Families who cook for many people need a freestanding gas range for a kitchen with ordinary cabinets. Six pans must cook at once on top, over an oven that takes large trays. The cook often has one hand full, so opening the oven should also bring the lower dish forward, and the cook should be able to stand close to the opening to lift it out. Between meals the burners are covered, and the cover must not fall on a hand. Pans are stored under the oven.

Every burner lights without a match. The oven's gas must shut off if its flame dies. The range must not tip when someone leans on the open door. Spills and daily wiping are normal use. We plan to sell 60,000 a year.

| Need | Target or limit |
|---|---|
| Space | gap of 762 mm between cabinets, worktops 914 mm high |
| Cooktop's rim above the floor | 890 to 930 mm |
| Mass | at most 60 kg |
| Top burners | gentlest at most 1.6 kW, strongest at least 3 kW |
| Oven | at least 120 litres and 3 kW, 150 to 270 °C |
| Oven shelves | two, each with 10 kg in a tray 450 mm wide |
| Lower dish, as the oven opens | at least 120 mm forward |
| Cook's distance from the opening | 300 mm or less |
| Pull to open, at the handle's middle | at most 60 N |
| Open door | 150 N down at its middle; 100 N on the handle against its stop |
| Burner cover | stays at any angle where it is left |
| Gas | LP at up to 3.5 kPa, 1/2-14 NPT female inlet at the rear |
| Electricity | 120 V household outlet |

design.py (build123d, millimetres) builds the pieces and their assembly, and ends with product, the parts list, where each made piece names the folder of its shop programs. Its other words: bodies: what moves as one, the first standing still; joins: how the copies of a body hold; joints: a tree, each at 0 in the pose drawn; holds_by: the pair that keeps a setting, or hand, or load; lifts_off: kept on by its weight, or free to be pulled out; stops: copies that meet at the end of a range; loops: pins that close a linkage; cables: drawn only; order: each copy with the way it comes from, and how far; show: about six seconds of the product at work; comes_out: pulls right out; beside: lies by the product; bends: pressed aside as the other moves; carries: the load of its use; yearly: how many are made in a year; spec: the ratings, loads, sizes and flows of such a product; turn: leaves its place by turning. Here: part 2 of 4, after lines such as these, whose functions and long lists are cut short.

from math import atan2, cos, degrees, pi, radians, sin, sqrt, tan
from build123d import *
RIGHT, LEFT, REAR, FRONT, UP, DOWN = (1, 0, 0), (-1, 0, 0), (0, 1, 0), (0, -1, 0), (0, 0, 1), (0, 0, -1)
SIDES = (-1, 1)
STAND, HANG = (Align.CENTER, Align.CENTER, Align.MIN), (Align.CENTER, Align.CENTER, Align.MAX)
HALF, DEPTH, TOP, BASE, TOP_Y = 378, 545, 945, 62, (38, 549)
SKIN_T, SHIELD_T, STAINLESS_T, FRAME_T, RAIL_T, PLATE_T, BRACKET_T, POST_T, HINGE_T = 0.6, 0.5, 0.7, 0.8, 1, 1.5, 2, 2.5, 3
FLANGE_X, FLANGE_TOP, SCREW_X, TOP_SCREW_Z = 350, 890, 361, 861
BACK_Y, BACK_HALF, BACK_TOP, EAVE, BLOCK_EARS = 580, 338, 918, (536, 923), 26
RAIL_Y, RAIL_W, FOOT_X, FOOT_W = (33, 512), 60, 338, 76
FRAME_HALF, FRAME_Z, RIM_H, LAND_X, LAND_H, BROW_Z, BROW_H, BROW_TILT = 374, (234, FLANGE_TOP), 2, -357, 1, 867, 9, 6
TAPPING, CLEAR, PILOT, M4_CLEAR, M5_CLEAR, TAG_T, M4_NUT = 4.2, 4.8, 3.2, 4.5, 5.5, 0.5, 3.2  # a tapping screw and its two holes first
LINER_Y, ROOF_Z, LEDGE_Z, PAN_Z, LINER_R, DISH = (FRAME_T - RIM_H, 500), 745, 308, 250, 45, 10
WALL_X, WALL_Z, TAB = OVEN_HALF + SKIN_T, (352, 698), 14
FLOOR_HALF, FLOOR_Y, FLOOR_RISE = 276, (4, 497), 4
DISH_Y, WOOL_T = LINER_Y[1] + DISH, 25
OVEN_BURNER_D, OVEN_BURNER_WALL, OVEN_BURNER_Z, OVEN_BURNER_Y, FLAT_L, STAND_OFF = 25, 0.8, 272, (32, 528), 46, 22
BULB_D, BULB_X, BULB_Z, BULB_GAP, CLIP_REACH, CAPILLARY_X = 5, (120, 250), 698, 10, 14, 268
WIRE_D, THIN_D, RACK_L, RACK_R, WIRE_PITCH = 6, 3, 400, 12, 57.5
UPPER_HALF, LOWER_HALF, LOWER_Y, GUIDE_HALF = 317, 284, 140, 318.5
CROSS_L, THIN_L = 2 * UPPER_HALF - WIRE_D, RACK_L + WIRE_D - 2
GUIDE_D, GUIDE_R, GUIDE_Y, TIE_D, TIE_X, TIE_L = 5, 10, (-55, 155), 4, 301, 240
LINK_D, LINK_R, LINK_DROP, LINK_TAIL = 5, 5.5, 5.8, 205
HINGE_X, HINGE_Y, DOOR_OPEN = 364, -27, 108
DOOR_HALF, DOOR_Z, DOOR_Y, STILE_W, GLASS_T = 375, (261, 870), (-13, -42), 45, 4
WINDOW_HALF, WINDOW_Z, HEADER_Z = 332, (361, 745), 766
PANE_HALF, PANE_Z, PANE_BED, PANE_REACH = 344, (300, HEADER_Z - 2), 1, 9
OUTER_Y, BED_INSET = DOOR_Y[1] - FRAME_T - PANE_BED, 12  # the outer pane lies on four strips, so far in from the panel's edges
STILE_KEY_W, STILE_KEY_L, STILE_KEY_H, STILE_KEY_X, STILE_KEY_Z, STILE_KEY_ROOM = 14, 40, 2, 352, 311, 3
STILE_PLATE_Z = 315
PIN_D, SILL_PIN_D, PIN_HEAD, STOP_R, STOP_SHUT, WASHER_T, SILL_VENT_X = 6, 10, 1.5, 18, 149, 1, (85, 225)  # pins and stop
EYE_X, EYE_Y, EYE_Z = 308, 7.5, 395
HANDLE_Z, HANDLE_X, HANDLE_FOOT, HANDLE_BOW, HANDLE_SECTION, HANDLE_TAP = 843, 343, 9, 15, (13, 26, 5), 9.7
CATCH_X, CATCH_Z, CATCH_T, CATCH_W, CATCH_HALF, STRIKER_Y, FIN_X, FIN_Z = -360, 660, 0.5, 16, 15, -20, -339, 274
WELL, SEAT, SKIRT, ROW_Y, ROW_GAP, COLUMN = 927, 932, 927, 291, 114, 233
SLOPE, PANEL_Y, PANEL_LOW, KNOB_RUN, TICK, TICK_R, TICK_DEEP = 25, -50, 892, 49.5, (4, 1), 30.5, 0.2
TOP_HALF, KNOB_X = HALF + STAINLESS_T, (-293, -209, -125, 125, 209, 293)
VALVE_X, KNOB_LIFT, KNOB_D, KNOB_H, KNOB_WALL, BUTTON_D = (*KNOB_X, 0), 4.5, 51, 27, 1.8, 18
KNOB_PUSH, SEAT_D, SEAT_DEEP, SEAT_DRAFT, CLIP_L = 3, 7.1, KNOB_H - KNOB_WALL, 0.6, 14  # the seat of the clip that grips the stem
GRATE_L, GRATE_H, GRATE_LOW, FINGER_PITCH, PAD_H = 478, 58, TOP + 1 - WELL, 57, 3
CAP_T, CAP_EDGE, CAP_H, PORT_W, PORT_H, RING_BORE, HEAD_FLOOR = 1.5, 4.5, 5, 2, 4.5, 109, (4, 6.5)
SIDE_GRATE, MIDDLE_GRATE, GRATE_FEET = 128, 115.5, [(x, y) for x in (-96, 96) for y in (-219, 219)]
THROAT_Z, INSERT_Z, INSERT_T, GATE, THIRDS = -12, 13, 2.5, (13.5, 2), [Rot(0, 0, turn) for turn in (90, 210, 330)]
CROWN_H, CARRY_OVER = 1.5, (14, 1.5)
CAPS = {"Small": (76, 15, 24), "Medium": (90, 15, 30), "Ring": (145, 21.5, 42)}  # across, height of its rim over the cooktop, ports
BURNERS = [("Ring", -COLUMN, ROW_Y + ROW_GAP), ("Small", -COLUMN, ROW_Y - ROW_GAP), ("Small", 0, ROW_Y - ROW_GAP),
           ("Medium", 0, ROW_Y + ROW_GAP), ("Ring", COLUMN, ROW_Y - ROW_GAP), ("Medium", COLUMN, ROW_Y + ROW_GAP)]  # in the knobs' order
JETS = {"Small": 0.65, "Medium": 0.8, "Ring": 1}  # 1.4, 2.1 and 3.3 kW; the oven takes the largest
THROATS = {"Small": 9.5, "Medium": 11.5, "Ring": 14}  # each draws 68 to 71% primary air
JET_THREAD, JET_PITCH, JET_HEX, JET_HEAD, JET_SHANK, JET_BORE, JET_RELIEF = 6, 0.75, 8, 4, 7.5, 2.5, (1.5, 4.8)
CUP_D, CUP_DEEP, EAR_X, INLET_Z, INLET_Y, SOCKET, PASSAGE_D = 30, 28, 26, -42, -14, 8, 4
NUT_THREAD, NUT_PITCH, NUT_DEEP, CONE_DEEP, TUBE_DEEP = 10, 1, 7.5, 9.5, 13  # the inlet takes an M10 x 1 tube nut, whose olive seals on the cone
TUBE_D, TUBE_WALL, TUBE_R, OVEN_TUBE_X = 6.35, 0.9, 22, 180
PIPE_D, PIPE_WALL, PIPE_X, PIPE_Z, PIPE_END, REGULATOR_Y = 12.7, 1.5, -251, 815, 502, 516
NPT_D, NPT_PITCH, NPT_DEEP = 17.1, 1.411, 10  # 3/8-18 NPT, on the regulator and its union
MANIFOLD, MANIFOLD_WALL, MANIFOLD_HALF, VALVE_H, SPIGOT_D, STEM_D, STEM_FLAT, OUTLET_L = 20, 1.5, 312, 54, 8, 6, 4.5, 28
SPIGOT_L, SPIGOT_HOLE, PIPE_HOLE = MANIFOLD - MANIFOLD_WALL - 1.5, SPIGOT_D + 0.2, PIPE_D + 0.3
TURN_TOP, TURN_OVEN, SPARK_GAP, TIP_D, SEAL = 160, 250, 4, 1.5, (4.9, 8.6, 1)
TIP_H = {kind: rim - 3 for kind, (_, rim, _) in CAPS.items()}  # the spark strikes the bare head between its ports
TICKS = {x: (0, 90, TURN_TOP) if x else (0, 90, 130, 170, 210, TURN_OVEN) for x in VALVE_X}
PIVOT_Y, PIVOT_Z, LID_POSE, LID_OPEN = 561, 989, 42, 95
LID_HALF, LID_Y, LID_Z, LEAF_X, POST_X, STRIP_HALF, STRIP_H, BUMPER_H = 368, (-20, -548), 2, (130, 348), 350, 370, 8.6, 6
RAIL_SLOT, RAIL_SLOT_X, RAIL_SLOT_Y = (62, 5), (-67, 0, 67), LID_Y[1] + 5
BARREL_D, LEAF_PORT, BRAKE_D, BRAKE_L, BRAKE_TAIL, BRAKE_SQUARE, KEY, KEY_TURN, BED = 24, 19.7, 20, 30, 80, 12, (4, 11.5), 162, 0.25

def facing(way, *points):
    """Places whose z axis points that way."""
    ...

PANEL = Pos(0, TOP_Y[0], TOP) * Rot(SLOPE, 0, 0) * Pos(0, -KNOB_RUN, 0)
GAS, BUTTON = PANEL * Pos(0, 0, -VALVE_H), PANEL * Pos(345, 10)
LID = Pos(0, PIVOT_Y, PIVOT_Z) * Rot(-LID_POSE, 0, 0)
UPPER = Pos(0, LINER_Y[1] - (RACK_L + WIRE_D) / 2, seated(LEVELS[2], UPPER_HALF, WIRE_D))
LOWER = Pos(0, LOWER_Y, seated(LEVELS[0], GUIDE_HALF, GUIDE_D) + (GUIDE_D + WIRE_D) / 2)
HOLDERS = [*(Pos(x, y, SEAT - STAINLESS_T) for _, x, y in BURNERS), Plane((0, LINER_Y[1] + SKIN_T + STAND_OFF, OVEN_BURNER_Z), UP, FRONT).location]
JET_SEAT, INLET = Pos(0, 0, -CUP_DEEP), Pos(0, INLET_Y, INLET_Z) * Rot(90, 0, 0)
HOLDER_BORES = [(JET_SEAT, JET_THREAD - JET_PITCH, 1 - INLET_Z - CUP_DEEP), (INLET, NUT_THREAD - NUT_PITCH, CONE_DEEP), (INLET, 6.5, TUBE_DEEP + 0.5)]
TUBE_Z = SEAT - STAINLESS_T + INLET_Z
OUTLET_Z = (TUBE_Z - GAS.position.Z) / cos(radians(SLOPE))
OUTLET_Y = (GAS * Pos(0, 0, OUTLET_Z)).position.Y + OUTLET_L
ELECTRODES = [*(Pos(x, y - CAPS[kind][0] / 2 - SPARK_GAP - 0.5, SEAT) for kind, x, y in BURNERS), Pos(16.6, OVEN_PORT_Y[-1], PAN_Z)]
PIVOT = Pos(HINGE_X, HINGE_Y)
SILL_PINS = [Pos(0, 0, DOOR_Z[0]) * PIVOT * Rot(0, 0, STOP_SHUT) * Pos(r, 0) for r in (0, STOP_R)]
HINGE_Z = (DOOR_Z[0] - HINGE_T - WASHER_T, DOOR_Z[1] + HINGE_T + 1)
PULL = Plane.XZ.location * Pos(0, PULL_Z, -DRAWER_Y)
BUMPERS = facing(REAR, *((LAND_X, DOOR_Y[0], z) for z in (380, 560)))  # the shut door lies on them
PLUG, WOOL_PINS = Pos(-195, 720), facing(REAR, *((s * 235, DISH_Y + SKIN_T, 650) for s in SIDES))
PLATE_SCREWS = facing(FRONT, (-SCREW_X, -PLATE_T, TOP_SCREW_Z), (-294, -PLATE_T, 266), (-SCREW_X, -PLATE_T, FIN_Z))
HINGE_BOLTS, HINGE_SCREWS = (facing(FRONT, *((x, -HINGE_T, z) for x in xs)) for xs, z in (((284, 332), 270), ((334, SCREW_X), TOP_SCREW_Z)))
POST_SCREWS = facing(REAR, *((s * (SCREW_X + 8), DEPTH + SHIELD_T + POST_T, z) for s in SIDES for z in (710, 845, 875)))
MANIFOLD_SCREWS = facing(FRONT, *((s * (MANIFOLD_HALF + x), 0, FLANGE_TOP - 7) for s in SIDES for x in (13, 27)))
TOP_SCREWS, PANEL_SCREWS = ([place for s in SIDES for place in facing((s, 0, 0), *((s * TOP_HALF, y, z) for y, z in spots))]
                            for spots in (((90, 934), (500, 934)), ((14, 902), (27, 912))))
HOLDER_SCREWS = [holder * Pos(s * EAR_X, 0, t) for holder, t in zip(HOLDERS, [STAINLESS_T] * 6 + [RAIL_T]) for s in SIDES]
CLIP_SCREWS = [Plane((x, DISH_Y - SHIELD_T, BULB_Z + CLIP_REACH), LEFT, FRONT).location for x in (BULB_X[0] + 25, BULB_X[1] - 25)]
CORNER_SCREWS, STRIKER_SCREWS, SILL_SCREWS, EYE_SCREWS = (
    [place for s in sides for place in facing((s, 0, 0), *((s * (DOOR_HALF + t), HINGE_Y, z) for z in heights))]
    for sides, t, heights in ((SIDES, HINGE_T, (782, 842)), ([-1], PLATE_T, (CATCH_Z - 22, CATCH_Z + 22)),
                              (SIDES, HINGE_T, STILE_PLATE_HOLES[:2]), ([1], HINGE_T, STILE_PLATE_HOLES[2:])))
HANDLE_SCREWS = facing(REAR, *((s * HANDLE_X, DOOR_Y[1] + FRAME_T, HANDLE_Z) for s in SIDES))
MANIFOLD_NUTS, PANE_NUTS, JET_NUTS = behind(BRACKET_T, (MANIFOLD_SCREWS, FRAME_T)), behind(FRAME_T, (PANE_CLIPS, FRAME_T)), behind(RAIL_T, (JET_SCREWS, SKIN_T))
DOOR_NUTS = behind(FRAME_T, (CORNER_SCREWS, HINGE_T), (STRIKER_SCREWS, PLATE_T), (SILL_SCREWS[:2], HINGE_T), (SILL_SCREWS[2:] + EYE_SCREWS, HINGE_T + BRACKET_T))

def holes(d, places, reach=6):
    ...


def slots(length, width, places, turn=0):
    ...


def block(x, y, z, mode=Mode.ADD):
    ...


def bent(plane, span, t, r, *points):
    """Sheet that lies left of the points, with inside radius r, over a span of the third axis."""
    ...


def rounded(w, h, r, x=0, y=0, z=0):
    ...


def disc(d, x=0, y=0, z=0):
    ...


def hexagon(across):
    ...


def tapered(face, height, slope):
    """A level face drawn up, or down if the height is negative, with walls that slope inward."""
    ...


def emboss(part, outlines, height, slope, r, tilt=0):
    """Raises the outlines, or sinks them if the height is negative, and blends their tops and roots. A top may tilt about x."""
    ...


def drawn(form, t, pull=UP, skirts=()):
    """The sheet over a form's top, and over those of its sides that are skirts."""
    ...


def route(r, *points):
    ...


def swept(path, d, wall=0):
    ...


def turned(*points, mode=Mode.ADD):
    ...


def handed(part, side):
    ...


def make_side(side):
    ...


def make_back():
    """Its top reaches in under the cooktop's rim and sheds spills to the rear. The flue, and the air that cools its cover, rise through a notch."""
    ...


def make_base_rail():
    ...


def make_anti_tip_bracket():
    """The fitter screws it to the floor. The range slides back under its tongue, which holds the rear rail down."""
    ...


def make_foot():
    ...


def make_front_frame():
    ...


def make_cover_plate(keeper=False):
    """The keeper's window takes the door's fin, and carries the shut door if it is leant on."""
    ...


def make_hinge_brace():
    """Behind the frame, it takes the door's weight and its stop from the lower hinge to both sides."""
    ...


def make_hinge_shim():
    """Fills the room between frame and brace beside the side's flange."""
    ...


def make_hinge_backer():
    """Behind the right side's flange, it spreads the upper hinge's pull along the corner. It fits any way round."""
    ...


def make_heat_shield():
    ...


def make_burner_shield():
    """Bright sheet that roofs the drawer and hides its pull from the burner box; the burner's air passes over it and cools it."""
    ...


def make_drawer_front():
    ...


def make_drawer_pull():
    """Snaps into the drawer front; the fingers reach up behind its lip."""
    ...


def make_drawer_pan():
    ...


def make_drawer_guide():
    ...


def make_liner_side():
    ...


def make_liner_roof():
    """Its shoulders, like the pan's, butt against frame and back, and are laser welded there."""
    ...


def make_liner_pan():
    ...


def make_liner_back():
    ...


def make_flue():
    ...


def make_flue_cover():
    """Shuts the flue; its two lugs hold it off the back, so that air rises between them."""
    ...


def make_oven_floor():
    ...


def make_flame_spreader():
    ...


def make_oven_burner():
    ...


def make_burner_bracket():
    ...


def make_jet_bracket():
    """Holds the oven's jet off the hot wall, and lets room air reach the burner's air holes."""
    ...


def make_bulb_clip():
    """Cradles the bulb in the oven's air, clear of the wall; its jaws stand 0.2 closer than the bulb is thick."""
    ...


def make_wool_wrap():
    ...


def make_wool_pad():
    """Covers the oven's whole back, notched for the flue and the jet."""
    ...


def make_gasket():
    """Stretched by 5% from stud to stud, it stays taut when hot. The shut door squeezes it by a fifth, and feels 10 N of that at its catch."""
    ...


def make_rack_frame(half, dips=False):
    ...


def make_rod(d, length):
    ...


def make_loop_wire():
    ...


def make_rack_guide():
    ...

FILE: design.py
def make_stile(side):
    vents = {1: ((665, 54), (585, 54), (484, 54)), -1: ((731, 54), (599, 34), (535, 64))}[side]
    with BuildPart() as channel:
        x = DOOR_HALF - STILE_W
        bent(Plane.XY, (DOOR_Z[0] + 3, DOOR_Z[1] - 2), FRAME_T, 1, (x + 3, DOOR_Y[1]), (DOOR_HALF, DOOR_Y[1]), (DOOR_HALF, DOOR_Y[0]), (x, DOOR_Y[0]))
    with BuildPart() as part:
        add(handed(channel.part, side))
        holes(CLEAR, DOOR_NUTS + PANE_NUTS)
        holes(M5_CLEAR, HANDLE_SCREWS)
        holes(12, [place * Pos(0, 0, 28) for place in HANDLE_SCREWS])
        slots(STILE_KEY_L + STILE_KEY_ROOM, STILE_KEY_W + STILE_KEY_ROOM, [Plane.XZ.location * Pos(side * STILE_KEY_X, STILE_KEY_Z, -DOOR_Y[1])], 90)
        for z, length in vents:
            slots(length, 5, [Plane.YZ.location * Pos(HINGE_Y, z, side * DOOR_HALF)], 90)
        if side < 0:
            extrude(Plane.XZ.offset(-DOOR_Y[0]) * rounded(CATCH_W + 5, 2 * CATCH_HALF + 14, 2, CATCH_X, CATCH_Z), 2, both=True, mode=Mode.SUBTRACT)
            slots(68, 4, [Plane.YZ.location * Pos(STRIKER_Y + 0.2, CATCH_Z, -DOOR_HALF)], 90)
            holes(4.2, BUMPERS)
    return part.part


def make_stile_plate():
    """Backs the hinge stile's web where the sill and the link's eye are screwed on. It fits either way up."""
    with BuildPart() as part:
        extrude(Plane.YZ.offset(DOOR_HALF - FRAME_T) * rounded(24, 98, 2, HINGE_Y, STILE_PLATE_Z), -BRACKET_T)
        holes(CLEAR, DOOR_NUTS)
    return part.part


def form_door_header():
    """Seen from the oven: it slopes away at the top, where the door lets out its cooling air."""
    with BuildPart() as part:
        block((2 - DOOR_HALF, DOOR_HALF - 2), (HEADER_Z, TOP), (-40, 0))
        emboss(part, [rounded(636, 130, 24, y=HEADER_Z + 89)], -16, 32, 3, tilt=-10)
        split(bisect_by=Plane.XZ.offset(2 - DOOR_Z[1]))
    return Plane((0, DOOR_Y[0] + SKIN_T, 0), LEFT, REAR) * part.part


def make_door_header():
    with BuildPart() as part:
        add(drawn(form_door_header(), SKIN_T, REAR))
        holes(12, [place * Pos(0, 0, 28) for place in HANDLE_SCREWS])
    return part.part


def make_top_corner():
    """Ends a stile; on the hinge side it turns on the upper pin."""
    z = DOOR_Z[1]
    with BuildPart() as part:
        bent(Plane.XZ, (DOOR_Y[1] + 2, DOOR_Y[0] - 2), HINGE_T, 2, (DOOR_HALF - 54, z), (DOOR_HALF, z), (DOOR_HALF, z - 98))
        holes(CLEAR, CORNER_SCREWS)
        holes(PIN_D + 0.4, [Pos(0, 0, z) * PIVOT])
    return part.part


def make_door_sill(pins=SILL_PINS):
    """Carries the door on one pin, while the other ends the swing in the hinge's slot; it bears 100 N on the handle there."""
    z, edge = DOOR_Z[0], DOOR_Y[0]
    with BuildPart() as part:
        bent(Plane.XZ, (DOOR_Y[1], edge), HINGE_T, 2.5, (DOOR_HALF, z + 50), (DOOR_HALF, z), (-DOOR_HALF, z), (-DOOR_HALF, z + 50))
        with BuildSketch(Plane.XY.offset(z)):
            Polygon((0, edge), (HINGE_X + 2, edge), (HINGE_X - 6, edge + 6), (HINGE_X - 28, edge + 6), align=None)
        extrude(amount=-HINGE_T)
        slots(128, 14, [Pos(s * x, HINGE_Y + 2, z - 1) for s in SIDES for x in SILL_VENT_X])
        holes(CLEAR, SILL_SCREWS)
        holes(SILL_PIN_D + 0.1, pins)
    return part.part


def make_hinge(top):
    z, start, reach = (HINGE_Z[1], 325, 17) if top else (HINGE_Z[0] - HINGE_T, 268, 28)
    nose = HINGE_Y - reach
    points = [(0, z - 20), (0, z + HINGE_T), (nose, z + HINGE_T)] if top else [(nose, z), (0, z), (0, z + 26)]
    with BuildPart() as part:
        bent(Plane.YZ, (start, HALF - 2), HINGE_T, 2.5, *points)
        with BuildSketch(Plane.XY.offset(z)):
            Polygon((start - 1, -9), (start - 1, nose - 1), (HINGE_X - 18, nose - 1), align=None)
            if not top:  # the slot has 3 degrees to spare at the shut end
                SlotArc(CenterArc((HINGE_X, HINGE_Y), STOP_R, STOP_SHUT - 2, DOOR_OPEN + 1, mode=Mode.PRIVATE).edge(), SILL_PIN_D + 0.6)
        extrude(amount=HINGE_T, mode=Mode.SUBTRACT)
        fillet(part.edges().filter_by(Axis.Z).group_by(Axis.Y)[0], 8)
        holes(*((CLEAR, HINGE_SCREWS) if top else (M5_CLEAR, HINGE_BOLTS)))
        holes(PIN_D + 0.1 if top else SILL_PIN_D + 0.4, [Pos(0, 0, z) * PIVOT], 4)
    return part.part


def make_pin(d):
    with BuildPart() as part:
        turned((0, -9), (d / 2 - 0.5, -9), (d / 2, -8), (d / 2, 0), (d / 2 + 2, 0), (d / 2 + 2, PIN_HEAD), (0, PIN_HEAD))
        fillet(part.edges().filter_by(GeomType.CIRCLE).group_by(Axis.Z)[-1], 0.6)
    return part.part


def make_link_eye():
    x, face = DOOR_HALF + HINGE_T, DOOR_Y[0] + PANE_BED + GLASS_T + 1.5
    with BuildPart() as part:
        bent(Plane.XY, (323, 365), HINGE_T, 2.5, (x, DOOR_Y[1] + 2), (x, face + HINGE_T), (EYE_X - 20, face + HINGE_T))
        bent(Plane.YZ, (EYE_X - 20, EYE_X + 10), HINGE_T, 2.5, (EYE_Y + 8, EYE_Z), (face, EYE_Z), (face, 340))
        holes(CLEAR, EYE_SCREWS)
        holes(LINK_D + 0.5, [Pos(EYE_X, EYE_Y, EYE_Z)], 4)
    return part.part


def make_striker():
    """Reaches into the stile through a slot, so that the catch's jaws can be long."""
    x, y = -DOOR_HALF - PLATE_T, STRIKER_Y + PLATE_T
    with BuildPart() as part:
        bent(Plane.XY, (CATCH_Z - 30, CATCH_Z + 30), PLATE_T, 1.5, (CATCH_X + 15, y), (x, y), (x, DOOR_Y[1] + 6))
        holes(CLEAR, STRIKER_SCREWS)
        extrude(Plane.XZ.offset(-y) * rounded(CATCH_W + 4, 2 * CATCH_HALF, 1, CATCH_X, CATCH_Z), 2, both=True, mode=Mode.SUBTRACT)
    return part.part


def make_catch():
    """Two jaws, whose ramps press behind the striker's window: they draw the door in with 10 N, hold it with 20 and let go at 24."""
    jaw = [(0, CATCH_HALF - 2), (STRIKER_Y + 4.5, CATCH_HALF - 2), (STRIKER_Y - 1.5, CATCH_HALF + 4.5), (STRIKER_Y - 19, CATCH_HALF - 3)]
    with BuildPart() as part:
        bent(Plane.YZ, (-CATCH_W / 2, CATCH_W / 2), CATCH_T, 4 * CATCH_T, *((y, -z) for y, z in jaw[::-1]), *jaw)
        holes(CLEAR, facing(FRONT, (0, 0, 0)))
    return part.part


def make_door_fin():
    with BuildPart() as part:
        bent(Plane.XY, (FIN_Z - 9, FIN_Z + 9), PLATE_T, 1.5, (FIN_X - 24, DOOR_Y[0]), (FIN_X + PLATE_T / 2, DOOR_Y[0]), (FIN_X + PLATE_T / 2, 16))
        chamfer(part.edges().filter_by(Axis.X).group_by(Axis.Y)[-1], 4)
    return part.part


def path_handle():
    y, end = OUTER_Y - GLASS_T - WASHER_T - HANDLE_SECTION[0] / 2, HANDLE_X + HANDLE_FOOT
    knee = HANDLE_X - 26
    crown = y - knee * tan(radians(HANDLE_BOW))
    return route([50, (knee / cos(radians(HANDLE_BOW)) - 20) / tan(radians(HANDLE_BOW)), 50], (-end, y), (-knee, y), (0, crown), (knee, y), (end, y))


def make_handle():
    path = path_handle()
    with BuildPart() as part:
        with BuildSketch(Plane(path @ 0, FRONT, path % 0)):
            RectangleRounded(*HANDLE_SECTION)
        sweep(path=path)
        holes(5, facing(REAR, *((s * HANDLE_X, (path @ 0).Y + HANDLE_SECTION[0] / 2, 0) for s in SIDES)), HANDLE_TAP)
    return part.part


def make_pane(half, z, y, pierced=()):
    with BuildPart() as part:
        extrude(Plane.XZ.offset(-y) * rounded(2 * half, z[1] - z[0], 3, y=sum(z) / 2), GLASS_T)
        if pierced:
            holes(7, pierced, 2 * GLASS_T)
    return part.part


def make_pane_clip():
    """Its step bears the inner pane's edge, and its lip laps the face."""
    step, lip = PANE_REACH, PANE_BED + GLASS_T + 0.3
    with BuildPart() as part:
        bent(Plane.XZ, (-6, 6), FRAME_T, 0.8, (-6, 0), (step, 0), (step, lip + 0.7), (step + 8, lip))
        holes(CLEAR, [Pos()])
    return part.part


def make_pane_bed():
    """Soft enough to let the hot pane grow."""
    with BuildPart() as part:
        Box(10, PANE_BED, PANE_Z[1] - PANE_Z[0] - 8)
    return part.part

# Cooktop

def form_cooktop():
    with BuildPart() as part:
        extrude(rounded(2 * TOP_HALF, TOP_Y[1] - TOP_Y[0], 7, y=sum(TOP_Y) / 2, z=SKIRT - 3), TOP - SKIRT + 3)
        fillet(part.edges().group_by(Axis.Z)[-1], 3)
        emboss(part, [rounded(710, 488, 26, y=ROW_Y + 2, z=TOP)], WELL - TOP, 35, 4)
        emboss(part, [disc(CAPS[kind][0] + 38, x, y, WELL) for kind, x, y in BURNERS], SEAT - WELL, 50, 5)
    return part.part


def make_cooktop():
    with BuildPart() as part:
        add(drawn(form_cooktop(), STAINLESS_T, UP, (RIGHT, REAR)))
        holes(CUP_D, HOLDERS[:6])
        holes(M4_CLEAR, HOLDER_SCREWS[:12])
        holes(7.2, ELECTRODES[:6])
        holes(CLEAR, TOP_SCREWS)
    return part.part


def make_control_panel(ticks=TICKS):
    front, run = TOP - (TOP_Y[0] - PANEL_Y) * tan(radians(SLOPE)), (TOP_Y[0] - PANEL_Y) / cos(radians(SLOPE))
    with BuildPart() as ends:
        bent(Plane.XZ, (KNOB_RUN - run + 2.5, KNOB_RUN - 4), STAINLESS_T, 1, (TOP_HALF, -60), (TOP_HALF, 0), (-TOP_HALF, 0), (-TOP_HALF, -60))
    with BuildPart() as part:
        add(PANEL * ends.part)
        block((-DEPTH, DEPTH), (PANEL_Y, TOP_Y[1]), (0, PANEL_LOW), Mode.SUBTRACT)
        block((-DEPTH, DEPTH), (TOP_Y[0] - 1, TOP_Y[1]), (0, TOP), Mode.SUBTRACT)
        bent(Plane.YZ, (2 - HALF, HALF - 2), STAINLESS_T, 1, (TOP_Y[0], SKIRT), (TOP_Y[0], TOP), (PANEL_Y, front), (PANEL_Y, PANEL_LOW), (PANEL_Y + 7, PANEL_LOW))
        holes(12, [PANEL * Pos(x, 0) for x in VALVE_X])
        holes(BUTTON_D + 0.2, [BUTTON])
        holes(CLEAR, PANEL_SCREWS)
        for x, turns in ticks.items():
            with BuildSketch(PANEL * Pos(x, 0)), Locations(*(Rot(0, 0, turn) * Pos(0, TICK_R) for turn in turns)):
                SlotOverall(*TICK, 90)
            extrude(amount=-TICK_DEEP, mode=Mode.SUBTRACT)
    return part.part


def make_panel_floor():
    """Laser welded from below to the panel's lip, it runs back over the front frame, and keeps fingers and the oven's heat from the valves and the switch."""
    front, rear = PANEL_Y + 2, -4
    with BuildPart() as part:
        extrude(rounded(2 * HALF - 4, rear - front, 2, y=(front + rear) / 2, z=PANEL_LOW + STAINLESS_T), STAINLESS_T)
    return part.part


def make_knob():
    with BuildPart() as part:
        extrude(disc(KNOB_D), 9, taper=4)
        fillet(part.edges().group_by(Axis.Z)[-1], 2)
        extrude(rounded(16, KNOB_D - 7.5, 3, z=9), KNOB_H - 9, taper=1)
        fillet(part.edges().group_by(Axis.Z)[-1], 2)
        fillet([edge for edge in part.edges().filter_by_position(Axis.Z, 8.9, 9.1) if edge.geom_type == GeomType.LINE or edge.radius < 4], 1)
        extrude(disc(KNOB_D - 2 * KNOB_WALL), 9 - KNOB_WALL, taper=4, mode=Mode.SUBTRACT)
        extrude(rounded(16.2 - 2 * KNOB_WALL, KNOB_D - 7.3 - 2 * KNOB_WALL, 1.5, z=7), KNOB_H - 7 - KNOB_WALL, taper=1, mode=Mode.SUBTRACT)
        add(tapered(Pos(0, 0, KNOB_H - 1) * d_section(SEAT_D + 2.8).face(), 1 - KNOB_H, 0.6))
        for z in (9 - KNOB_WALL, SEAT_DEEP):
            fillet(part.edges().filter_by_position(Axis.Z, z - 0.01, z + 0.01), 0.45)
        extrude(d_section(SEAT_D), SEAT_DEEP, taper=SEAT_DRAFT, mode=Mode.SUBTRACT)
        with Locations((0, 15, KNOB_H)):
            Cone(1, 2, 1.2, mode=Mode.SUBTRACT)
    return part.part


def d_section(d):
    with BuildSketch() as section:
        Circle(d / 2)
        split(bisect_by=Plane.XZ.offset(STEM_FLAT - STEM_D + d / 2), keep=Keep.BOTTOM)
    return section.sketch


def grate_room(outer, inset=0):
    """The hipped shape under which a grate's fingers stand; outer is the reach of its left side."""
    shoulder, low = 109 if outer < 120 else 101, GRATE_LOW
    steps = [(low, outer, 115.5, GRATE_L / 2), (low + 10, outer - 0.5, 115, GRATE_L / 2 - 0.5), (GRATE_H, shoulder, 109, GRATE_L / 2 - 25)]
    if inset:
        steps = [(low, outer - 8.5, 107, GRATE_L / 2 - 17), (low + 10, outer - 9, 106.5, GRATE_L / 2 - 17.5), (GRATE_H - 9, shoulder - 3, 102, GRATE_L / 2 - 30)]
    return loft([rounded(left + right, 2 * y, 0, (right - left) / 2, z=z) for z, left, right, y in steps], ruled=True, mode=Mode.PRIVATE)


def make_grate(outer):
    low = GRATE_LOW
    with BuildPart() as part:
        fingers = [(0, 2 * outer, 0, 8), (0, 8, 0, 2 * ROW_GAP - 76)]
        for s in SIDES:
            fingers += [(0, 8, s * (ROW_GAP + 138), 200)]
            fingers += [(side * (gap + 50), 100, s * k * FINGER_PITCH, 8) for side in SIDES for k, gap in ((1, 70), (2, 37), (3, 68))]
        extrude([rounded(w, length, 3, x, y, low) for x, w, y, length in fingers], GRATE_H - low, taper=1.5)
        block((-2 * outer, 2 * outer), (-GRATE_L, GRATE_L), (low, low + 10))
        add(grate_room(outer), mode=Mode.INTERSECT)
        add(grate_room(outer, True), mode=Mode.SUBTRACT)
        add([tapered(rounded(24, 22, 5, x, y, low), 9.5, 2) for x, y in GRATE_FEET])
        add([tapered(disc(14, x, y, low), PAD_H - low, 5) for x, y in GRATE_FEET])
        fillet(part.edges(Select.LAST).group_by(Axis.Z)[-1], 2.5)
    return part.part


def crown(r, way, rim, floor):
    """Section of a wall at radius r whose flames burn that way, out or in. The cap's rim stands on its ledge, clear of the ports, round a spigot."""
    return [(r - way * back, z) for back, z in ((0.5, rim), (2, rim), (2.4, rim + CROWN_H), (4.2, rim + CROWN_H), (4.7, floor))]


def ports(r, way, count, rim):
    """Too narrow for the flame to strike back through; their floors aim it upward."""
    floor = Plane(Pos(-way * 0.5, 0, rim - PORT_H) * Rot(0, -way * 12, 0))
    port = tapered(rounded(12, PORT_W, 0, -way * 2, z=rim + CROWN_H), -2 * PORT_H, 1.5).split(floor)
    with PolarLocations(r, count, -90):
        add(port, mode=Mode.SUBTRACT)


def gate_land(x, z, width=GATE[0]):
    block((x - 1.5, x + 0.1), (-width / 2, width / 2), (z, z + GATE[1]))  # the gate is trimmed off here


def chimneys(inset, z):
    """They bring air through a ring burner's gas room to its inner flames."""
    return [turn * rounded(35 - 2 * inset, 17 - 2 * inset, 8 - inset, 33, z=z) for turn in THIRDS]


def make_head(kind):
    """Its three feet stand outside the holder's screws, so that it sits level at any angle."""
    (across, rim, count), (under, floor) = CAPS[kind], HEAD_FLOOR
    r, throat = across / 2, THROATS[kind] / 2
    with BuildPart() as part:
        turned((throat, THROAT_Z), (throat + 1.45, -17), (throat + 3.15, -17), (throat + 4, under), (r, under), *crown(r, 1, rim, floor), (throat + 1.75, floor))  # venturi
        fillet(part.edges().filter_by(GeomType.CIRCLE).filter_by_position(Axis.Z, floor - 0.1, floor + 0.1), 1.5)
        ports(r, 1, count, rim)
        for start, reach, deep in ((r - 6.5, r - 2.5, under), (throat + 2, CUP_D / 2 - 0.2, under + 6)):  # feet, and ribs that centre it in the cup
            add([turn * Rot(0, 0, 60) * tapered(rounded(reach - start, 3, 1, (reach + start) / 2, z=under), -deep, 2) for turn in THIRDS])
        fillet(part.faces().filter_by(Plane.XY).filter_by_position(Axis.Z, under - 0.1, under + 0.1)[0].inner_wires().edges(), 0.8)
        if kind == "Ring":
            add([tapered(face, INSERT_Z - floor, 2) for face in chimneys(0, floor)] + [tapered(face, INSERT_T, 2) for face in chimneys(1.5, INSERT_Z)])
            fillet(part.edges(Select.LAST).group_by(Axis.Z)[0], 1)
            add([tapered(face, under - INSERT_Z - INSERT_T, 2) for face in chimneys(3.2, INSERT_Z + INSERT_T)], mode=Mode.SUBTRACT)
        gate_land(r, under)
    return part.part


def make_ring_insert():
    """Sits on the chimneys and roofs the ring burner's gas room; its rim carries the inner flames."""
    r, rim, under = RING_BORE / 2, CAPS["Ring"][1], INSERT_Z
    with BuildPart() as part:
        turned((0, under), (0, under + INSERT_T), (r, under + INSERT_T), *crown(r, -1, rim, under))
        fillet(part.edges().filter_by(GeomType.CIRCLE).group_by(Axis.Z)[1], 1)
        ports(r, -1, 36, rim)
        add([tapered(face, -INSERT_T, 2) for face in chimneys(1.1, under + INSERT_T)], mode=Mode.SUBTRACT)
        gate_land(r + 4.7, under)
    return part.part


def form_cap(kind):
    with BuildPart() as part:
        Cylinder(CAPS[kind][0] / 2, CAP_H, align=HANG)
        if kind == "Ring":
            Hole(RING_BORE / 2)
        fillet(part.edges().group_by(Axis.Z)[-1], CAP_EDGE)
    return part.part


def make_cap(kind):
    with BuildPart() as part:
        add(drawn(form_cap(kind), CAP_T, UP, [RIGHT]))
        if kind == "Ring":  # the flame runs along these slots from the outer ports to the inner
            slots(*CARRY_OVER, [Pos(0, s * (CAPS[kind][0] + RING_BORE) / 4) for s in SIDES], 90)
    return part.part



def cast_jet_holder():
    with BuildPart() as part:
        with BuildSketch() as flange:
            Circle(CUP_D / 2 + 4)
            SlotCenterToCenter(2 * EAR_X, 10)
            fillet(flange.vertices().filter_by_position(Axis.X, -20, 20), 3)
        add(tapered(flange.sketch.face(), -3, 3))
        add(tapered(disc(CUP_D + 4.6), -CUP_DEEP - 2.5, 2))
        add([tapered(disc(8.5, s * EAR_X), -9, 2) for s in SIDES])
        with BuildSketch(Plane.XY.offset(-CUP_DEEP - 2)) as boss:
            Polygon((-8, INLET_Y), (8, INLET_Y), (8, -3), (3.5, 5.8), (-3.5, 5.8), (-8, -3), align=None)
            fillet(boss.vertices(), 2.5)
        add(tapered(boss.sketch.face(), INLET_Z + CUP_DEEP - 5.5, 1.5))
        add(tapered(disc(CUP_D), -CUP_DEEP, 2), mode=Mode.SUBTRACT)
        fillet(part.edges().filter_by_position(Axis.Z, -CUP_DEEP - 0.1, -CUP_DEEP + 0.1), 1.5)
        fillet(part.faces().filter_by(Plane.XY).group_by(Axis.Z)[1][0].inner_wires().edges(), 0.8)
        add(JET_SEAT * tapered(disc(4.7), INLET_Z + CUP_DEEP, 2), mode=Mode.SUBTRACT)
        add([INLET * tapered(core, -CONE_DEEP, 2) for core in (disc(8.4), rounded(11, 3.8, 1.3, y=8.6))], mode=Mode.SUBTRACT)  # the second thins the boss, so that it casts tight
        fillet(part.edges(Select.LAST).group_by(Axis.Y)[-1], 0.8)
        add(INLET * tapered(disc(6), INLET_Y + 3, 2), mode=Mode.SUBTRACT)
        gate_land(EAR_X + 5, -GATE[1], GATE[0] / 3)
    return part.part


def make_jet_holder():
    with BuildPart() as part:
        add(cast_jet_holder())
        holes(4, [Pos(s * EAR_X, 0) for s in SIDES], 10)
        holes(JET_THREAD, [JET_SEAT], JET_SHANK + 2)
        holes(NUT_THREAD, [INLET], NUT_DEEP + 0.5)
        for place, d, deep in HOLDER_BORES:
            holes(d, [place], deep)
            with Locations(place * Pos(0, 0, -deep)):
                Cone(0, d / 2, 0.3 * d, align=HANG, mode=Mode.SUBTRACT)
    return part.part


def make_jet(kind):
    (relief, neck), r, bore = JET_RELIEF, JET_THREAD / 2, JET_BORE / 2
    with BuildPart() as part:
        extrude(hexagon(JET_HEX), JET_HEAD)
        turned((0, 0), (neck / 2, 0), (neck / 2, -relief), (r, -relief), (r, 0.5 - JET_SHANK), (r - 0.5, -JET_SHANK), (0, -JET_SHANK))
        turned((0, -JET_SHANK), (bore, -JET_SHANK), (bore, JET_BORE - 0.6 * bore), (0, JET_BORE), mode=Mode.SUBTRACT)
        holes(JETS[kind], [Pos()])
    return part.part


def make_manifold():
    with BuildPart() as part:
        with BuildSketch(Plane.YZ):
            RectangleRounded(MANIFOLD, MANIFOLD, MANIFOLD_WALL + 1)
            RectangleRounded(MANIFOLD - 2 * MANIFOLD_WALL, MANIFOLD - 2 * MANIFOLD_WALL, 1, mode=Mode.SUBTRACT)
        extrude(amount=MANIFOLD_HALF, both=True)
        holes(SPIGOT_HOLE, [Pos(x, 0, MANIFOLD / 2) for x in VALVE_X], 3)
        holes(M4_CLEAR, [Pos(x, 0, -MANIFOLD / 2) for x in VALVE_X], 3)
        holes(PIPE_HOLE, [Pos(PIPE_X, 0, -MANIFOLD / 2)], 3)
    return part.part


def make_manifold_end(side):
    """Caps the manifold, and hangs it on the front frame by two screws of its own."""
    with BuildPart() as part:
        bent(Plane.XY, (FLANGE_TOP - 15, FLANGE_TOP + 1), BRACKET_T, 2, (MANIFOLD_HALF, 38), (MANIFOLD_HALF, FRAME_T), (FLANGE_X - 2, FRAME_T))
        block((MANIFOLD_HALF, MANIFOLD_HALF + BRACKET_T), (6, 38), (FLANGE_TOP - 40, FLANGE_TOP))
        holes(CLEAR, MANIFOLD_SCREWS)
    return handed(part.part, side)


def path_supply_pipe():
    start = (GAS * Pos(PIPE_X, 0, 3 - MANIFOLD)).position
    return route(2 * PIPE_D, start, (PIPE_X, start.Y + (start.Z - PIPE_Z) * tan(radians(SLOPE)), PIPE_Z), (PIPE_X, PIPE_END, PIPE_Z))


def make_supply_pipe():
    return swept(path_supply_pipe(), PIPE_D, PIPE_WALL)


def path_tube(k):
    """From the k-th valve to its jet holder; the last goes down behind the oven, beside the flue."""
    start, (x, y, z) = (VALVE_X[k], OUTLET_Y - SOCKET, 0), (HOLDERS[k] * INLET * Pos(0, 0, -TUBE_DEEP)).position - (0, 0, TUBE_Z)
    if k == len(BURNERS):
        return route(TUBE_R, start, (0, 64, 0), (60, 110, -62), (OVEN_TUBE_X, 200, -62), (OVEN_TUBE_X, y, -62), (OVEN_TUBE_X, y, z), (x, y, z))
    return route(TUBE_R, start, (VALVE_X[k], y - 50 - max(abs(x - VALVE_X[k]) / 2, 42), 0), (x, y - 50, 0), (x, y, 0))


def make_tube(k):
    return swept(path_tube(k), TUBE_D, TUBE_WALL)


def make_washer(bore, outside, t):
    with BuildPart() as part:
        Cylinder(outside / 2, t, align=STAND)
        Hole(bore / 2)
    return part.part


# Lid

def section_lid_leaf():
    """A barrel for the brake, with a keyway, and a jaw that takes the lid's rear rail."""
    middle, jaw = LID_Z + GLASS_T / 2, STRIP_H + 4.6
    with BuildSketch() as section:
        Circle(BARREL_D / 2)
        with Locations((LID_Y[0] + 2.5, middle)):
            Rectangle(28, jaw)
        with Locations((LID_Y[0] - 7, middle)):
            Rectangle(20.2, STRIP_H + 2 * BED, mode=Mode.SUBTRACT)
        fillet(section.vertices(), 0.6)
        Circle(LEAF_PORT / 2, mode=Mode.SUBTRACT)
        with Locations(Rot(0, 0, KEY_TURN)):
            RectangleRounded(KEY[1] + 0.3, KEY[0] + 0.1, 0.4, align=(Align.MIN, Align.CENTER), mode=Mode.SUBTRACT)
    return section.sketch


def make_lid_leaf():
    half = (LEAF_X[1] - LEAF_X[0]) / 2
    with BuildPart() as part:
        extrude(Plane.YZ * section_lid_leaf(), half, both=True)
        holes(BRAKE_D, facing(RIGHT, (-half, 0, 0), (half, 0, 0)), BRAKE_L + 2)
    return part.part


def section_lid_strip():
    with BuildSketch() as section:
        with Locations((LID_Y[1] + 4, LID_Z + GLASS_T / 2)):
            RectangleRounded(14, STRIP_H, 1.2)
        with Locations((LID_Y[1] + 6, LID_Z + GLASS_T / 2)):  # takes the glass in its bed
            Rectangle(14, GLASS_T + 2 * PANE_BED, mode=Mode.SUBTRACT)
    return section.sketch


def make_lid_strip():
    with BuildPart() as part:
        extrude(Plane.YZ * section_lid_strip(), STRIP_HALF, both=True)
    return part.part


def make_lid_bed():
    """Lines the strip and the rail, and gives as they grow more than the hot glass."""
    with BuildPart() as part:
        with BuildSketch(Plane.YZ), Locations((LID_Y[1] + 5, LID_Z + GLASS_T / 2)):
            Rectangle(12, GLASS_T + 2 * PANE_BED)
            with Locations((PANE_BED, 0)):
                Rectangle(12, GLASS_T, mode=Mode.SUBTRACT)
        extrude(amount=LID_HALF, both=True)
    return part.part


def make_lid_rail():
    """The strip's section at the lid's rear edge, with three slots through its lower lip, between the hinges."""
    with BuildPart() as part:
        add(make_lid_strip())
        slots(*RAIL_SLOT, [Pos(x, RAIL_SLOT_Y, LID_Z - 2) for x in RAIL_SLOT_X])
    return part.part


def make_lid_post(side):
    """Its horn stops the lid's rear rail just past upright."""
    foot, rail = DEPTH + SHIELD_T, LID_Z + (GLASS_T + STRIP_H) / 2
    with BuildPart() as post:
        with BuildSketch(Plane.YZ.offset(POST_X)):
            with Locations((PIVOT_Y, PIVOT_Z - 70)):
                SlotCenterToCenter(140, 20, 90)
            with Locations((PIVOT_Y, PIVOT_Z)):
                Circle(BARREL_D / 2)
            with Locations(Pos(PIVOT_Y, PIVOT_Z) * Rot(0, 0, -LID_OPEN)):
                Polygon((-26, rail), (-10, rail), (0, 0), (34, 10), (0, rail + 13), (-26, rail + 8), align=None)
        extrude(amount=POST_T)
        bent(Plane.XY, (695, FLANGE_TOP), POST_T, 2, (POST_X, PIVOT_Y + 10), (POST_X, foot), (HALF - 2, foot))
        extrude(Plane.YZ.offset(POST_X) * rounded(BRAKE_SQUARE + 0.2, BRAKE_SQUARE + 0.2, 1.3, PIVOT_Y, PIVOT_Z), POST_T, mode=Mode.SUBTRACT)
        holes(CLEAR, POST_SCREWS)
    return handed(post.part, side)


# Bought parts, modelled simply

def make_screw(d, length, head, high, point=0.0):
    with BuildPart() as part:
        turned((0, -length), (d / 2 - (0.4 * d if point else 0.4), -length), (d / 2, (point or 0.4) - length), (d / 2, 0),
               (head / 2, 0), (head / 2, 0.55 * high), (0.3 * head, high), (0, high))
        for turn in (0, 90):
            with Locations(Pos(0, 0, high) * Rot(0, 0, turn)):
                Box(d, d / 5, high, mode=Mode.SUBTRACT)
    return part.part


def make_spring_nut():
    with BuildPart() as part:
        extrude(rounded(11, 11, 0), -0.5)
        Cone(3, 4.5, 2, align=HANG)
        Hole(TAPPING / 2)
    return part.part


def make_valve(oven=False):
    """Its saddle keeps it from turning on the manifold, whose far wall is bolted onto its spigot. The level outlet has a compression nut."""
    outlet = Pos(0, 0, OUTLET_Z) * Rot(-90 - SLOPE, 0, 0)
    with BuildPart() as part:
        block((-9.5, 9.5), (-MANIFOLD / 2 - 2.5, MANIFOLD / 2 + 2.5), (-6, 4))
        block((-9.5, 9.5), (-MANIFOLD / 2 - 0.15, MANIFOLD / 2 + 0.15), (-6, 0), Mode.SUBTRACT)
        turned((0, -SPIGOT_L), (SPIGOT_D / 2, -SPIGOT_L), (SPIGOT_D / 2, 0), (9, 0), (9, 40), (0, 40))
        add(make_washer(9, 13.4, 1.15), mode=Mode.SUBTRACT)  # squeezes the O-ring by 23%
        with Locations(outlet):
            Cylinder(5.5, OUTLET_L, align=STAND)
        extrude(outlet * Pos(0, 0, OUTLET_L) * hexagon(12), -9)
        if oven:
            block((0, 45), (-8, 8), (8, 34))
        holes(4, [Pos(), Pos(0, 0, -4) * Rot(0, 90, 0)], SPIGOT_L)
        holes(10.04, [Pos(0, 0, 20 - KNOB_PUSH / 2)], 10 + KNOB_PUSH / 2)
        holes(STEM_D + 0.1, [Pos(0, 0, 40)], 11)
        holes(PASSAGE_D, [outlet * Pos(0, 0, OUTLET_L / 2)], OUTLET_L / 2)
        holes(TUBE_D, [outlet * Pos(0, 0, OUTLET_L)], SOCKET)
    return part.part

def make_valve_stem(turn):
    with BuildPart() as part:
        turned((2, 10), (5, 10), (5, 30), (STEM_D / 2, 30), (STEM_D / 2, VALVE_H), (0, VALVE_H), (0, 21), (2, 21))
        extrude(Pos(0, 0, VALVE_H) * d_section(STEM_D), KNOB_LIFT + SEAT_DEEP)
        port = Plane.XZ.rotated((0, 0, 90 - turn)) * rounded(4, 3, 0, 3.5, OUTLET_Z - 2)
        revolve(port, Axis.Z, turn - 70, mode=Mode.SUBTRACT)
    return part.part


def make_regulator():
    """Its inlet is a 1/2-14 NPT female thread in a hexagon for the fitter's spanner, its outlet 3/8-18 NPT. The tapers are left off"""
    start, wall = REGULATOR_Y, BACK_Y - SHIELD_T
    with BuildPart() as part:
        block((-18, 18), (start, wall), (-16, 16))
        block((-39, 39), (wall - 8, wall), (-9, 9))
        extrude(Plane.XZ.offset(-wall) * hexagon(27), -12)
        extrude(disc(54, 0, start + 28, 16), 12, taper=30)
        extrude(disc(18, 0, start + 28, 28), 16)
        for d, y, reach in ((NPT_D, start, NPT_DEEP + 4), (10, start, 80), (21.3, wall + 12, 16)):
            holes(d, facing(REAR, (0, y, 0)), reach)
        holes(4, facing(REAR, (-32, wall, 0), (32, wall, 0)), 9)
    return part.part


def make_union():
    """Its 3/8-18 NPT taper is made up in the regulator with sealant, and its nut squeezes an olive onto the supply pipe."""
    stop = REGULATOR_Y - PIPE_END
    with BuildPart() as part:
        turned((0, -NPT_DEEP), (NPT_D / 2, -NPT_DEEP), (NPT_D / 2, stop + 2), (0, stop + 2))
        for across, z, high in ((19, 4, 6), (21, stop - 1, 14)):
            extrude(Pos(0, 0, z) * hexagon(across), high)
        holes(10, [Pos()], stop)
        holes(PIPE_D, [Pos(0, 0, 2 * stop)], stop)
    return part.part


def make_tube_nut():
    """Tightening shears off its olive and squeezes it between the holder's cone and the tube."""
    r, olive = NUT_THREAD / 2, 4.1
    with BuildPart() as part:
        seat = CONE_DEEP + 0.6 * (r - NUT_PITCH / 2 - olive)
        turned((0, 2), (r, 2), (r, -NUT_DEEP), (olive, -NUT_DEEP), (olive, -seat), (0, -seat - 0.6 * olive))
        extrude(Pos(0, 0, 2) * hexagon(11), 5)
        Hole(TUBE_D / 2)
    return part.part


def make_probe(tip_d, tip_h, bare):
    """An electrode or thermocouple, with the barbed spring clip that holds it in a hole of 7.2 in sheet up to 0.9 thick."""
    with BuildPart() as part:
        turned((0, -22), (1.4, -22), (1.4, -15), (3.5, -15), (3.5, -6), (4.1, -0.9), (3.5, -0.9), (3.5, 0), (5, 0), (5, 1.5), (3.5, 1.5), (3.5, tip_h - bare),
               (tip_d / 2, tip_h - bare), (tip_d / 2, tip_h), (0, tip_h))
    return part.part


def make_unit(length, width, high, ears, terminals):
    """A potted box with two ears, and terminals on top."""
    with BuildPart() as part:
        Box(length, width, high, align=STAND)
        extrude(rounded(2 * ears + 11, 11, 4), 2)
        holes(CLEAR, [Pos(s * ears, 0) for s in SIDES])
        with Locations(*((x, y, high) for x, y in terminals)):
            Cylinder(2.5, 6, align=STAND)
    return part.part


def make_panel_part(d, deep, sheet, high, well=0):
    """A switch or fuse holder that snaps into a sheet, with two shrouded blades behind."""
    r = d / 2
    with BuildPart() as part:
        turned((0, -deep), (r - 0.9, -deep), (r - 0.9, -deep - 10), (r, -deep - 10), (r, -7), (r + 0.6, -sheet - 0.05), (r, -sheet - 0.05), (r, 0), (r + 2, 0), (r + 2, high), (0, high))
        if well:
            holes(d - 1.8, [Pos()], well)
        with Locations((-4, 0, -deep), (4, 0, -deep)):
            Box(0.8, 4.8, 8, align=HANG)
    return part.part


def make_earth_tab():
    with BuildPart() as part:
        bent(Plane.YZ, (-3.15, 3.15), 0.8, 0.8, (0, 0), (4, 0), (4, 9))
        extrude(rounded(10, 20, 1, y=-9), 0.8)
    return part.part


def make_wool_pin():
    with BuildPart() as part:
        turned((0, 0), (8, 0), (8, 0.6), (THIN_D / 2, 0.6), (THIN_D / 2, WOOL_T + 2), (0.4, WOOL_T + 5), (0, WOOL_T + 5))
    return part.part


def make_knob_clip():
    """Its barbs, which bite into the knob, and the tongue that presses on the stem's flat are drawn as a close fit"""
    with BuildPart() as part:
        extrude(d_section(SEAT_D + 0.06), SEAT_DEEP, taper=SEAT_DRAFT)
        extrude(d_section(STEM_D - 0.08), SEAT_DEEP, mode=Mode.SUBTRACT)
        split(bisect_by=Plane.XY.offset(SEAT_DEEP - CLIP_L))
    return part.part


def make_door_bumper():
    with BuildPart() as part:
        turned((0, -4), (1, -4), (2.7, -FRAME_T - 0.05), (2, -FRAME_T - 0.05), (2, 0), (4, 0), (3, -DOOR_Y[0] - LAND_H), (0, -DOOR_Y[0] - LAND_H))
    return part.part


def make_button():
    with BuildPart() as part:
        turned((0, -5.5), (BUTTON_D / 2 - 1, -5.5), (BUTTON_D / 2 - 1, 3.5), (0, 3.5))
        fillet(part.edges().group_by(Axis.Z)[-1], 1)
    return part.part


def make_brake(side):
    """A knurled sleeve with a key and a collar. The tube behind holds its spring: 13 coils of 3.5 wire, 17.5 across, at 1190 MPa with the lid shut."""
    r, end = BRAKE_D / 2 + 0.03, -BRAKE_L - BRAKE_TAIL
    with BuildPart() as part:
        turned((0, end), (r - 0.4, end), (r - 0.4, -BRAKE_L - 2), (r, -BRAKE_L), (r, 0), (r + 1.5, 0), (r + 1.5, 1), (0, 1))
        with Locations(Rot(0, 0, 90 + side * KEY_TURN)):
            Box(KEY[1], KEY[0], BRAKE_L, align=(Align.MIN, Align.CENTER, Align.MAX))
        holes(10.1, [Pos()], BRAKE_L)
    return part.part


def make_brake_shaft():
    """Turns stiffly in the sleeve; its square sits in the post, which a bolt and washer clamp on its shoulder."""
    collar = LEAF_X[1] - POST_X + 1.1
    with BuildPart() as part:
        turned((0, -BRAKE_L), (5, -BRAKE_L), (5, collar), (9.5, collar), (9.5, 0), (0, 0))
        extrude(rounded(BRAKE_SQUARE, BRAKE_SQUARE, 1.4), POST_T - 0.3)
        holes(6, [Pos()], 12)
    return part.part


def make_gland():
    with BuildPart() as part:
        turned((4, -8), (8, -8), (8, 0), (10.5, 0), (10.5, 19), (7.6, 25), (4, 25))
    return part.part


def make_nut(d, across, high):
    with BuildPart() as part:
        extrude(hexagon(across), high)
        Hole(d / 2)
    return part.part


def make_pad(d, high):
    with BuildPart() as part:
        Cone(0.42 * d, d / 2, high, align=HANG)
    return part.part


def make_plug():
    with BuildPart() as part:
        extrude(rounded(26, 36, 6), 22)
        for s in SIDES:
            block((s * 5.6, s * 7.1), (18, 35), (12.7, 19.1))
        extrude(Plane.XZ.offset(-18) * disc(4.8, y=4), -21)
    return part.part


if __name__ == "__main__":
    rail, foot, guide, plate, wall, clip = make_base_rail(), make_foot(), make_drawer_guide(), make_cover_plate(), make_liner_side(), make_bulb_clip()
    wire, rack_guide, tie, sill_pin = make_rod(THIN_D, THIN_L), make_rack_guide(), make_rod(TIE_D, TIE_L), make_pin(SILL_PIN_D)
    corner, knob, knob_clip, grate, pad = make_top_corner(), make_knob(), make_knob_clip(), make_grate(SIDE_GRATE), make_pad(8, PAD_H)
    heads, caps, jets = ({kind: make(kind) for kind in CAPS} for make in (make_head, make_cap, make_jet))
    insert, holder, tube_nut, rear_tube, front_tube = make_ring_insert(), make_jet_holder(), make_tube_nut(), make_tube(0), make_tube(1)
    valve, stem, leaf, bumper, door_bumper = make_valve(), make_valve_stem(TURN_TOP), make_lid_leaf(), make_pad(10, BUMPER_H), make_door_bumper()
    electrode, long_electrode = (make_probe(TIP_D, TIP_H[kind], 4) for kind in ("Small", "Ring"))
    screw, long, foot_screw = (make_screw(TAPPING, length, 8, 3.5, 3.4) for length in (9.5, 13, 16))
    small, medium, wafer = make_screw(4, 8, 8, 3.1), make_screw(4, 10, 8, 3.1), make_screw(TAPPING, 9.5, 9.5, 2, 3.4)
    hinge_bolt, handle_screw = (make_screw(5, length, 9.5, 3.7) for length in (12, 16))
    lid_bolt, lid_washer, pane_clip, pane_bed = make_screw(6, 12, 12, 4.6), make_washer(6.4, 18, 1.6), make_pane_clip(), make_pane_bed()
    nut, weld_nut, earth_nut, tag = make_spring_nut(), make_nut(5, 10, 4), make_nut(4, 7, M4_NUT), make_washer(4.3, 10, TAG_T)
    wool_pin, wool_clip, toothed = make_wool_pin(), make_washer(THIN_D - 0.08, 30, 0.4), make_washer(4.3, 8, TAG_T)
    ring, seal, spacer, tab, brake_shaft = Torus(5.25, 0.75), make_washer(*SEAL), make_washer(5.3, 15, WASHER_T), make_earth_tab(), make_brake_shaft()

    turn, flip = {1: Rot(), -1: Rot(0, 0, 180)}, Rot(0, 180, 0)
    seats = {kind: [Pos(x, y, SEAT) for name, x, y in BURNERS if name == kind] for kind in CAPS}
    nozzles = {kind: [place * JET_SEAT for place, name in zip(HOLDERS, [b[0] for b in BURNERS] + ["Ring"]) if name == kind] for kind in CAPS}
    short_tips = [place for place, (kind, _, _) in zip(ELECTRODES, BURNERS) if kind != "Ring"]
    grates = [Pos(s * COLUMN, ROW_Y, WELL) * turn[-s or 1] for s in (-1, 1, 0)]
    pivots = [Pos(s * POST_X, PIVOT_Y, PIVOT_Z) * Rot(0, s * 90, 0) for s in SIDES]
    sleeves = [LID * Pos(s * LEAF_X[1], 0) * Rot(0, s * 90, 0) for s in SIDES]
    walls = [Plane((s * WALL_X, sum(LINER_Y) / 2, 0), (0, -s, 0), (-s, 0, 0)).location for s in SIDES]
    plates = [Plane.XZ.location * Pos(place.position.X, place.position.Z) for place in PLATE_SCREWS]
    lid_edges, lid_bed = [LID, LID * Pos(0, sum(LID_Y)) * turn[-1]], make_lid_bed()
    on_frame = (WIRE_D + THIN_D) / 2 - 0.04

    assembly = Compound(children=[
        Location() * make_side(-1),  # Left side-1
        Location() * make_side(1),  # Right side-1
        Location() * make_back(),  # Back-1
        *[Pos(0, y, BASE) * rail for y in RAIL_Y],  # Base rail
        *[Pos(s * FOOT_X, y) * turn[s] * foot for s in SIDES for y in RAIL_Y],  # Foot
        Location() * make_anti_tip_bracket(),  # Anti-tip bracket-1
        *[Pos(0, sum(RAIL_Y) / 2) * turn[s] * guide for s in SIDES],  # Drawer guide
        Location() * make_drawer_front(),  # Drawer front-1
        PULL * make_drawer_pull(),  # Drawer pull-1
        Location() * make_drawer_pan(),  # Drawer pan-1
        Location() * make_front_frame(),  # Front frame-1
        *[place * plate for place in plates[:2]],  # Cover plate
        plates[2] * make_cover_plate(True),  # Keeper-1
        Location() * make_hinge_brace(),  # Hinge brace-1
        Location() * make_hinge_shim(),  # Hinge shim-1
        Plane.XZ.location * Pos(SCREW_X, TOP_SCREW_Z, -FRAME_T - SKIN_T) * make_hinge_backer(),  # Hinge backer-1
        Location() * make_heat_shield(),  # Heat shield-1
        Location() * make_burner_shield(),  # Burner shield-1
        *[place * wall for place in walls],  # Liner side
        Location() * make_liner_roof(),  # Liner roof-1
        Location() * make_liner_pan(),  # Liner pan-1
        Location() * make_liner_back(),  # Liner back-1
        Location() * make_flue(),  # Flue-1
        Location() * make_flue_cover(),  # Flue cover-1
        Pos(0, 0, LEDGE_Z + SKIN_T) * make_oven_floor(),  # Oven floor-1
        Pos(0, 270, LEDGE_Z + FLOOR_RISE) * make_flame_spreader(),  # Flame spreader-1
        Pos(0, 0, OVEN_BURNER_Z) * make_oven_burner(),  # Oven burner-1
        Location() * make_burner_bracket(),  # Burner bracket-1
        Location() * make_jet_bracket(),  # Jet bracket-1
        *[place * Pos(0, 0, -SHIELD_T) * clip for place in CLIP_SCREWS],  # Bulb clip
        Pos(sum(BULB_X) / 2, DISH_Y - BULB_GAP - BULB_D / 2, BULB_Z) * Rot(0, 0, 90) * make_rod(BULB_D, BULB_X[1] - BULB_X[0]),  # Thermostat bulb-1
        Location() * make_wool_wrap(),  # Wool wrap-1
        Location() * make_wool_pad(),  # Wool pad-1
        *[place * wool_pin for place in WOOL_PINS],  # Wool pin
        *[place * Pos(0, 0, WOOL_T) * wool_clip for place in WOOL_PINS],  # Wool clip
        Location() * make_gasket(),  # Gasket-1
        UPPER * make_rack_frame(UPPER_HALF, True),  # Upper rack frame-1
        UPPER * Rot(0, 0, 90) * make_rod(WIRE_D, CROSS_L),  # Cross wire-1
        *[UPPER * Pos((k - 4.5) * WIRE_PITCH, 0, on_frame) * wire for k in range(10)],  # Rack wire
        LOWER * make_rack_frame(LOWER_HALF),  # Lower rack frame-1
        LOWER * make_loop_wire(),  # Loop wire-1
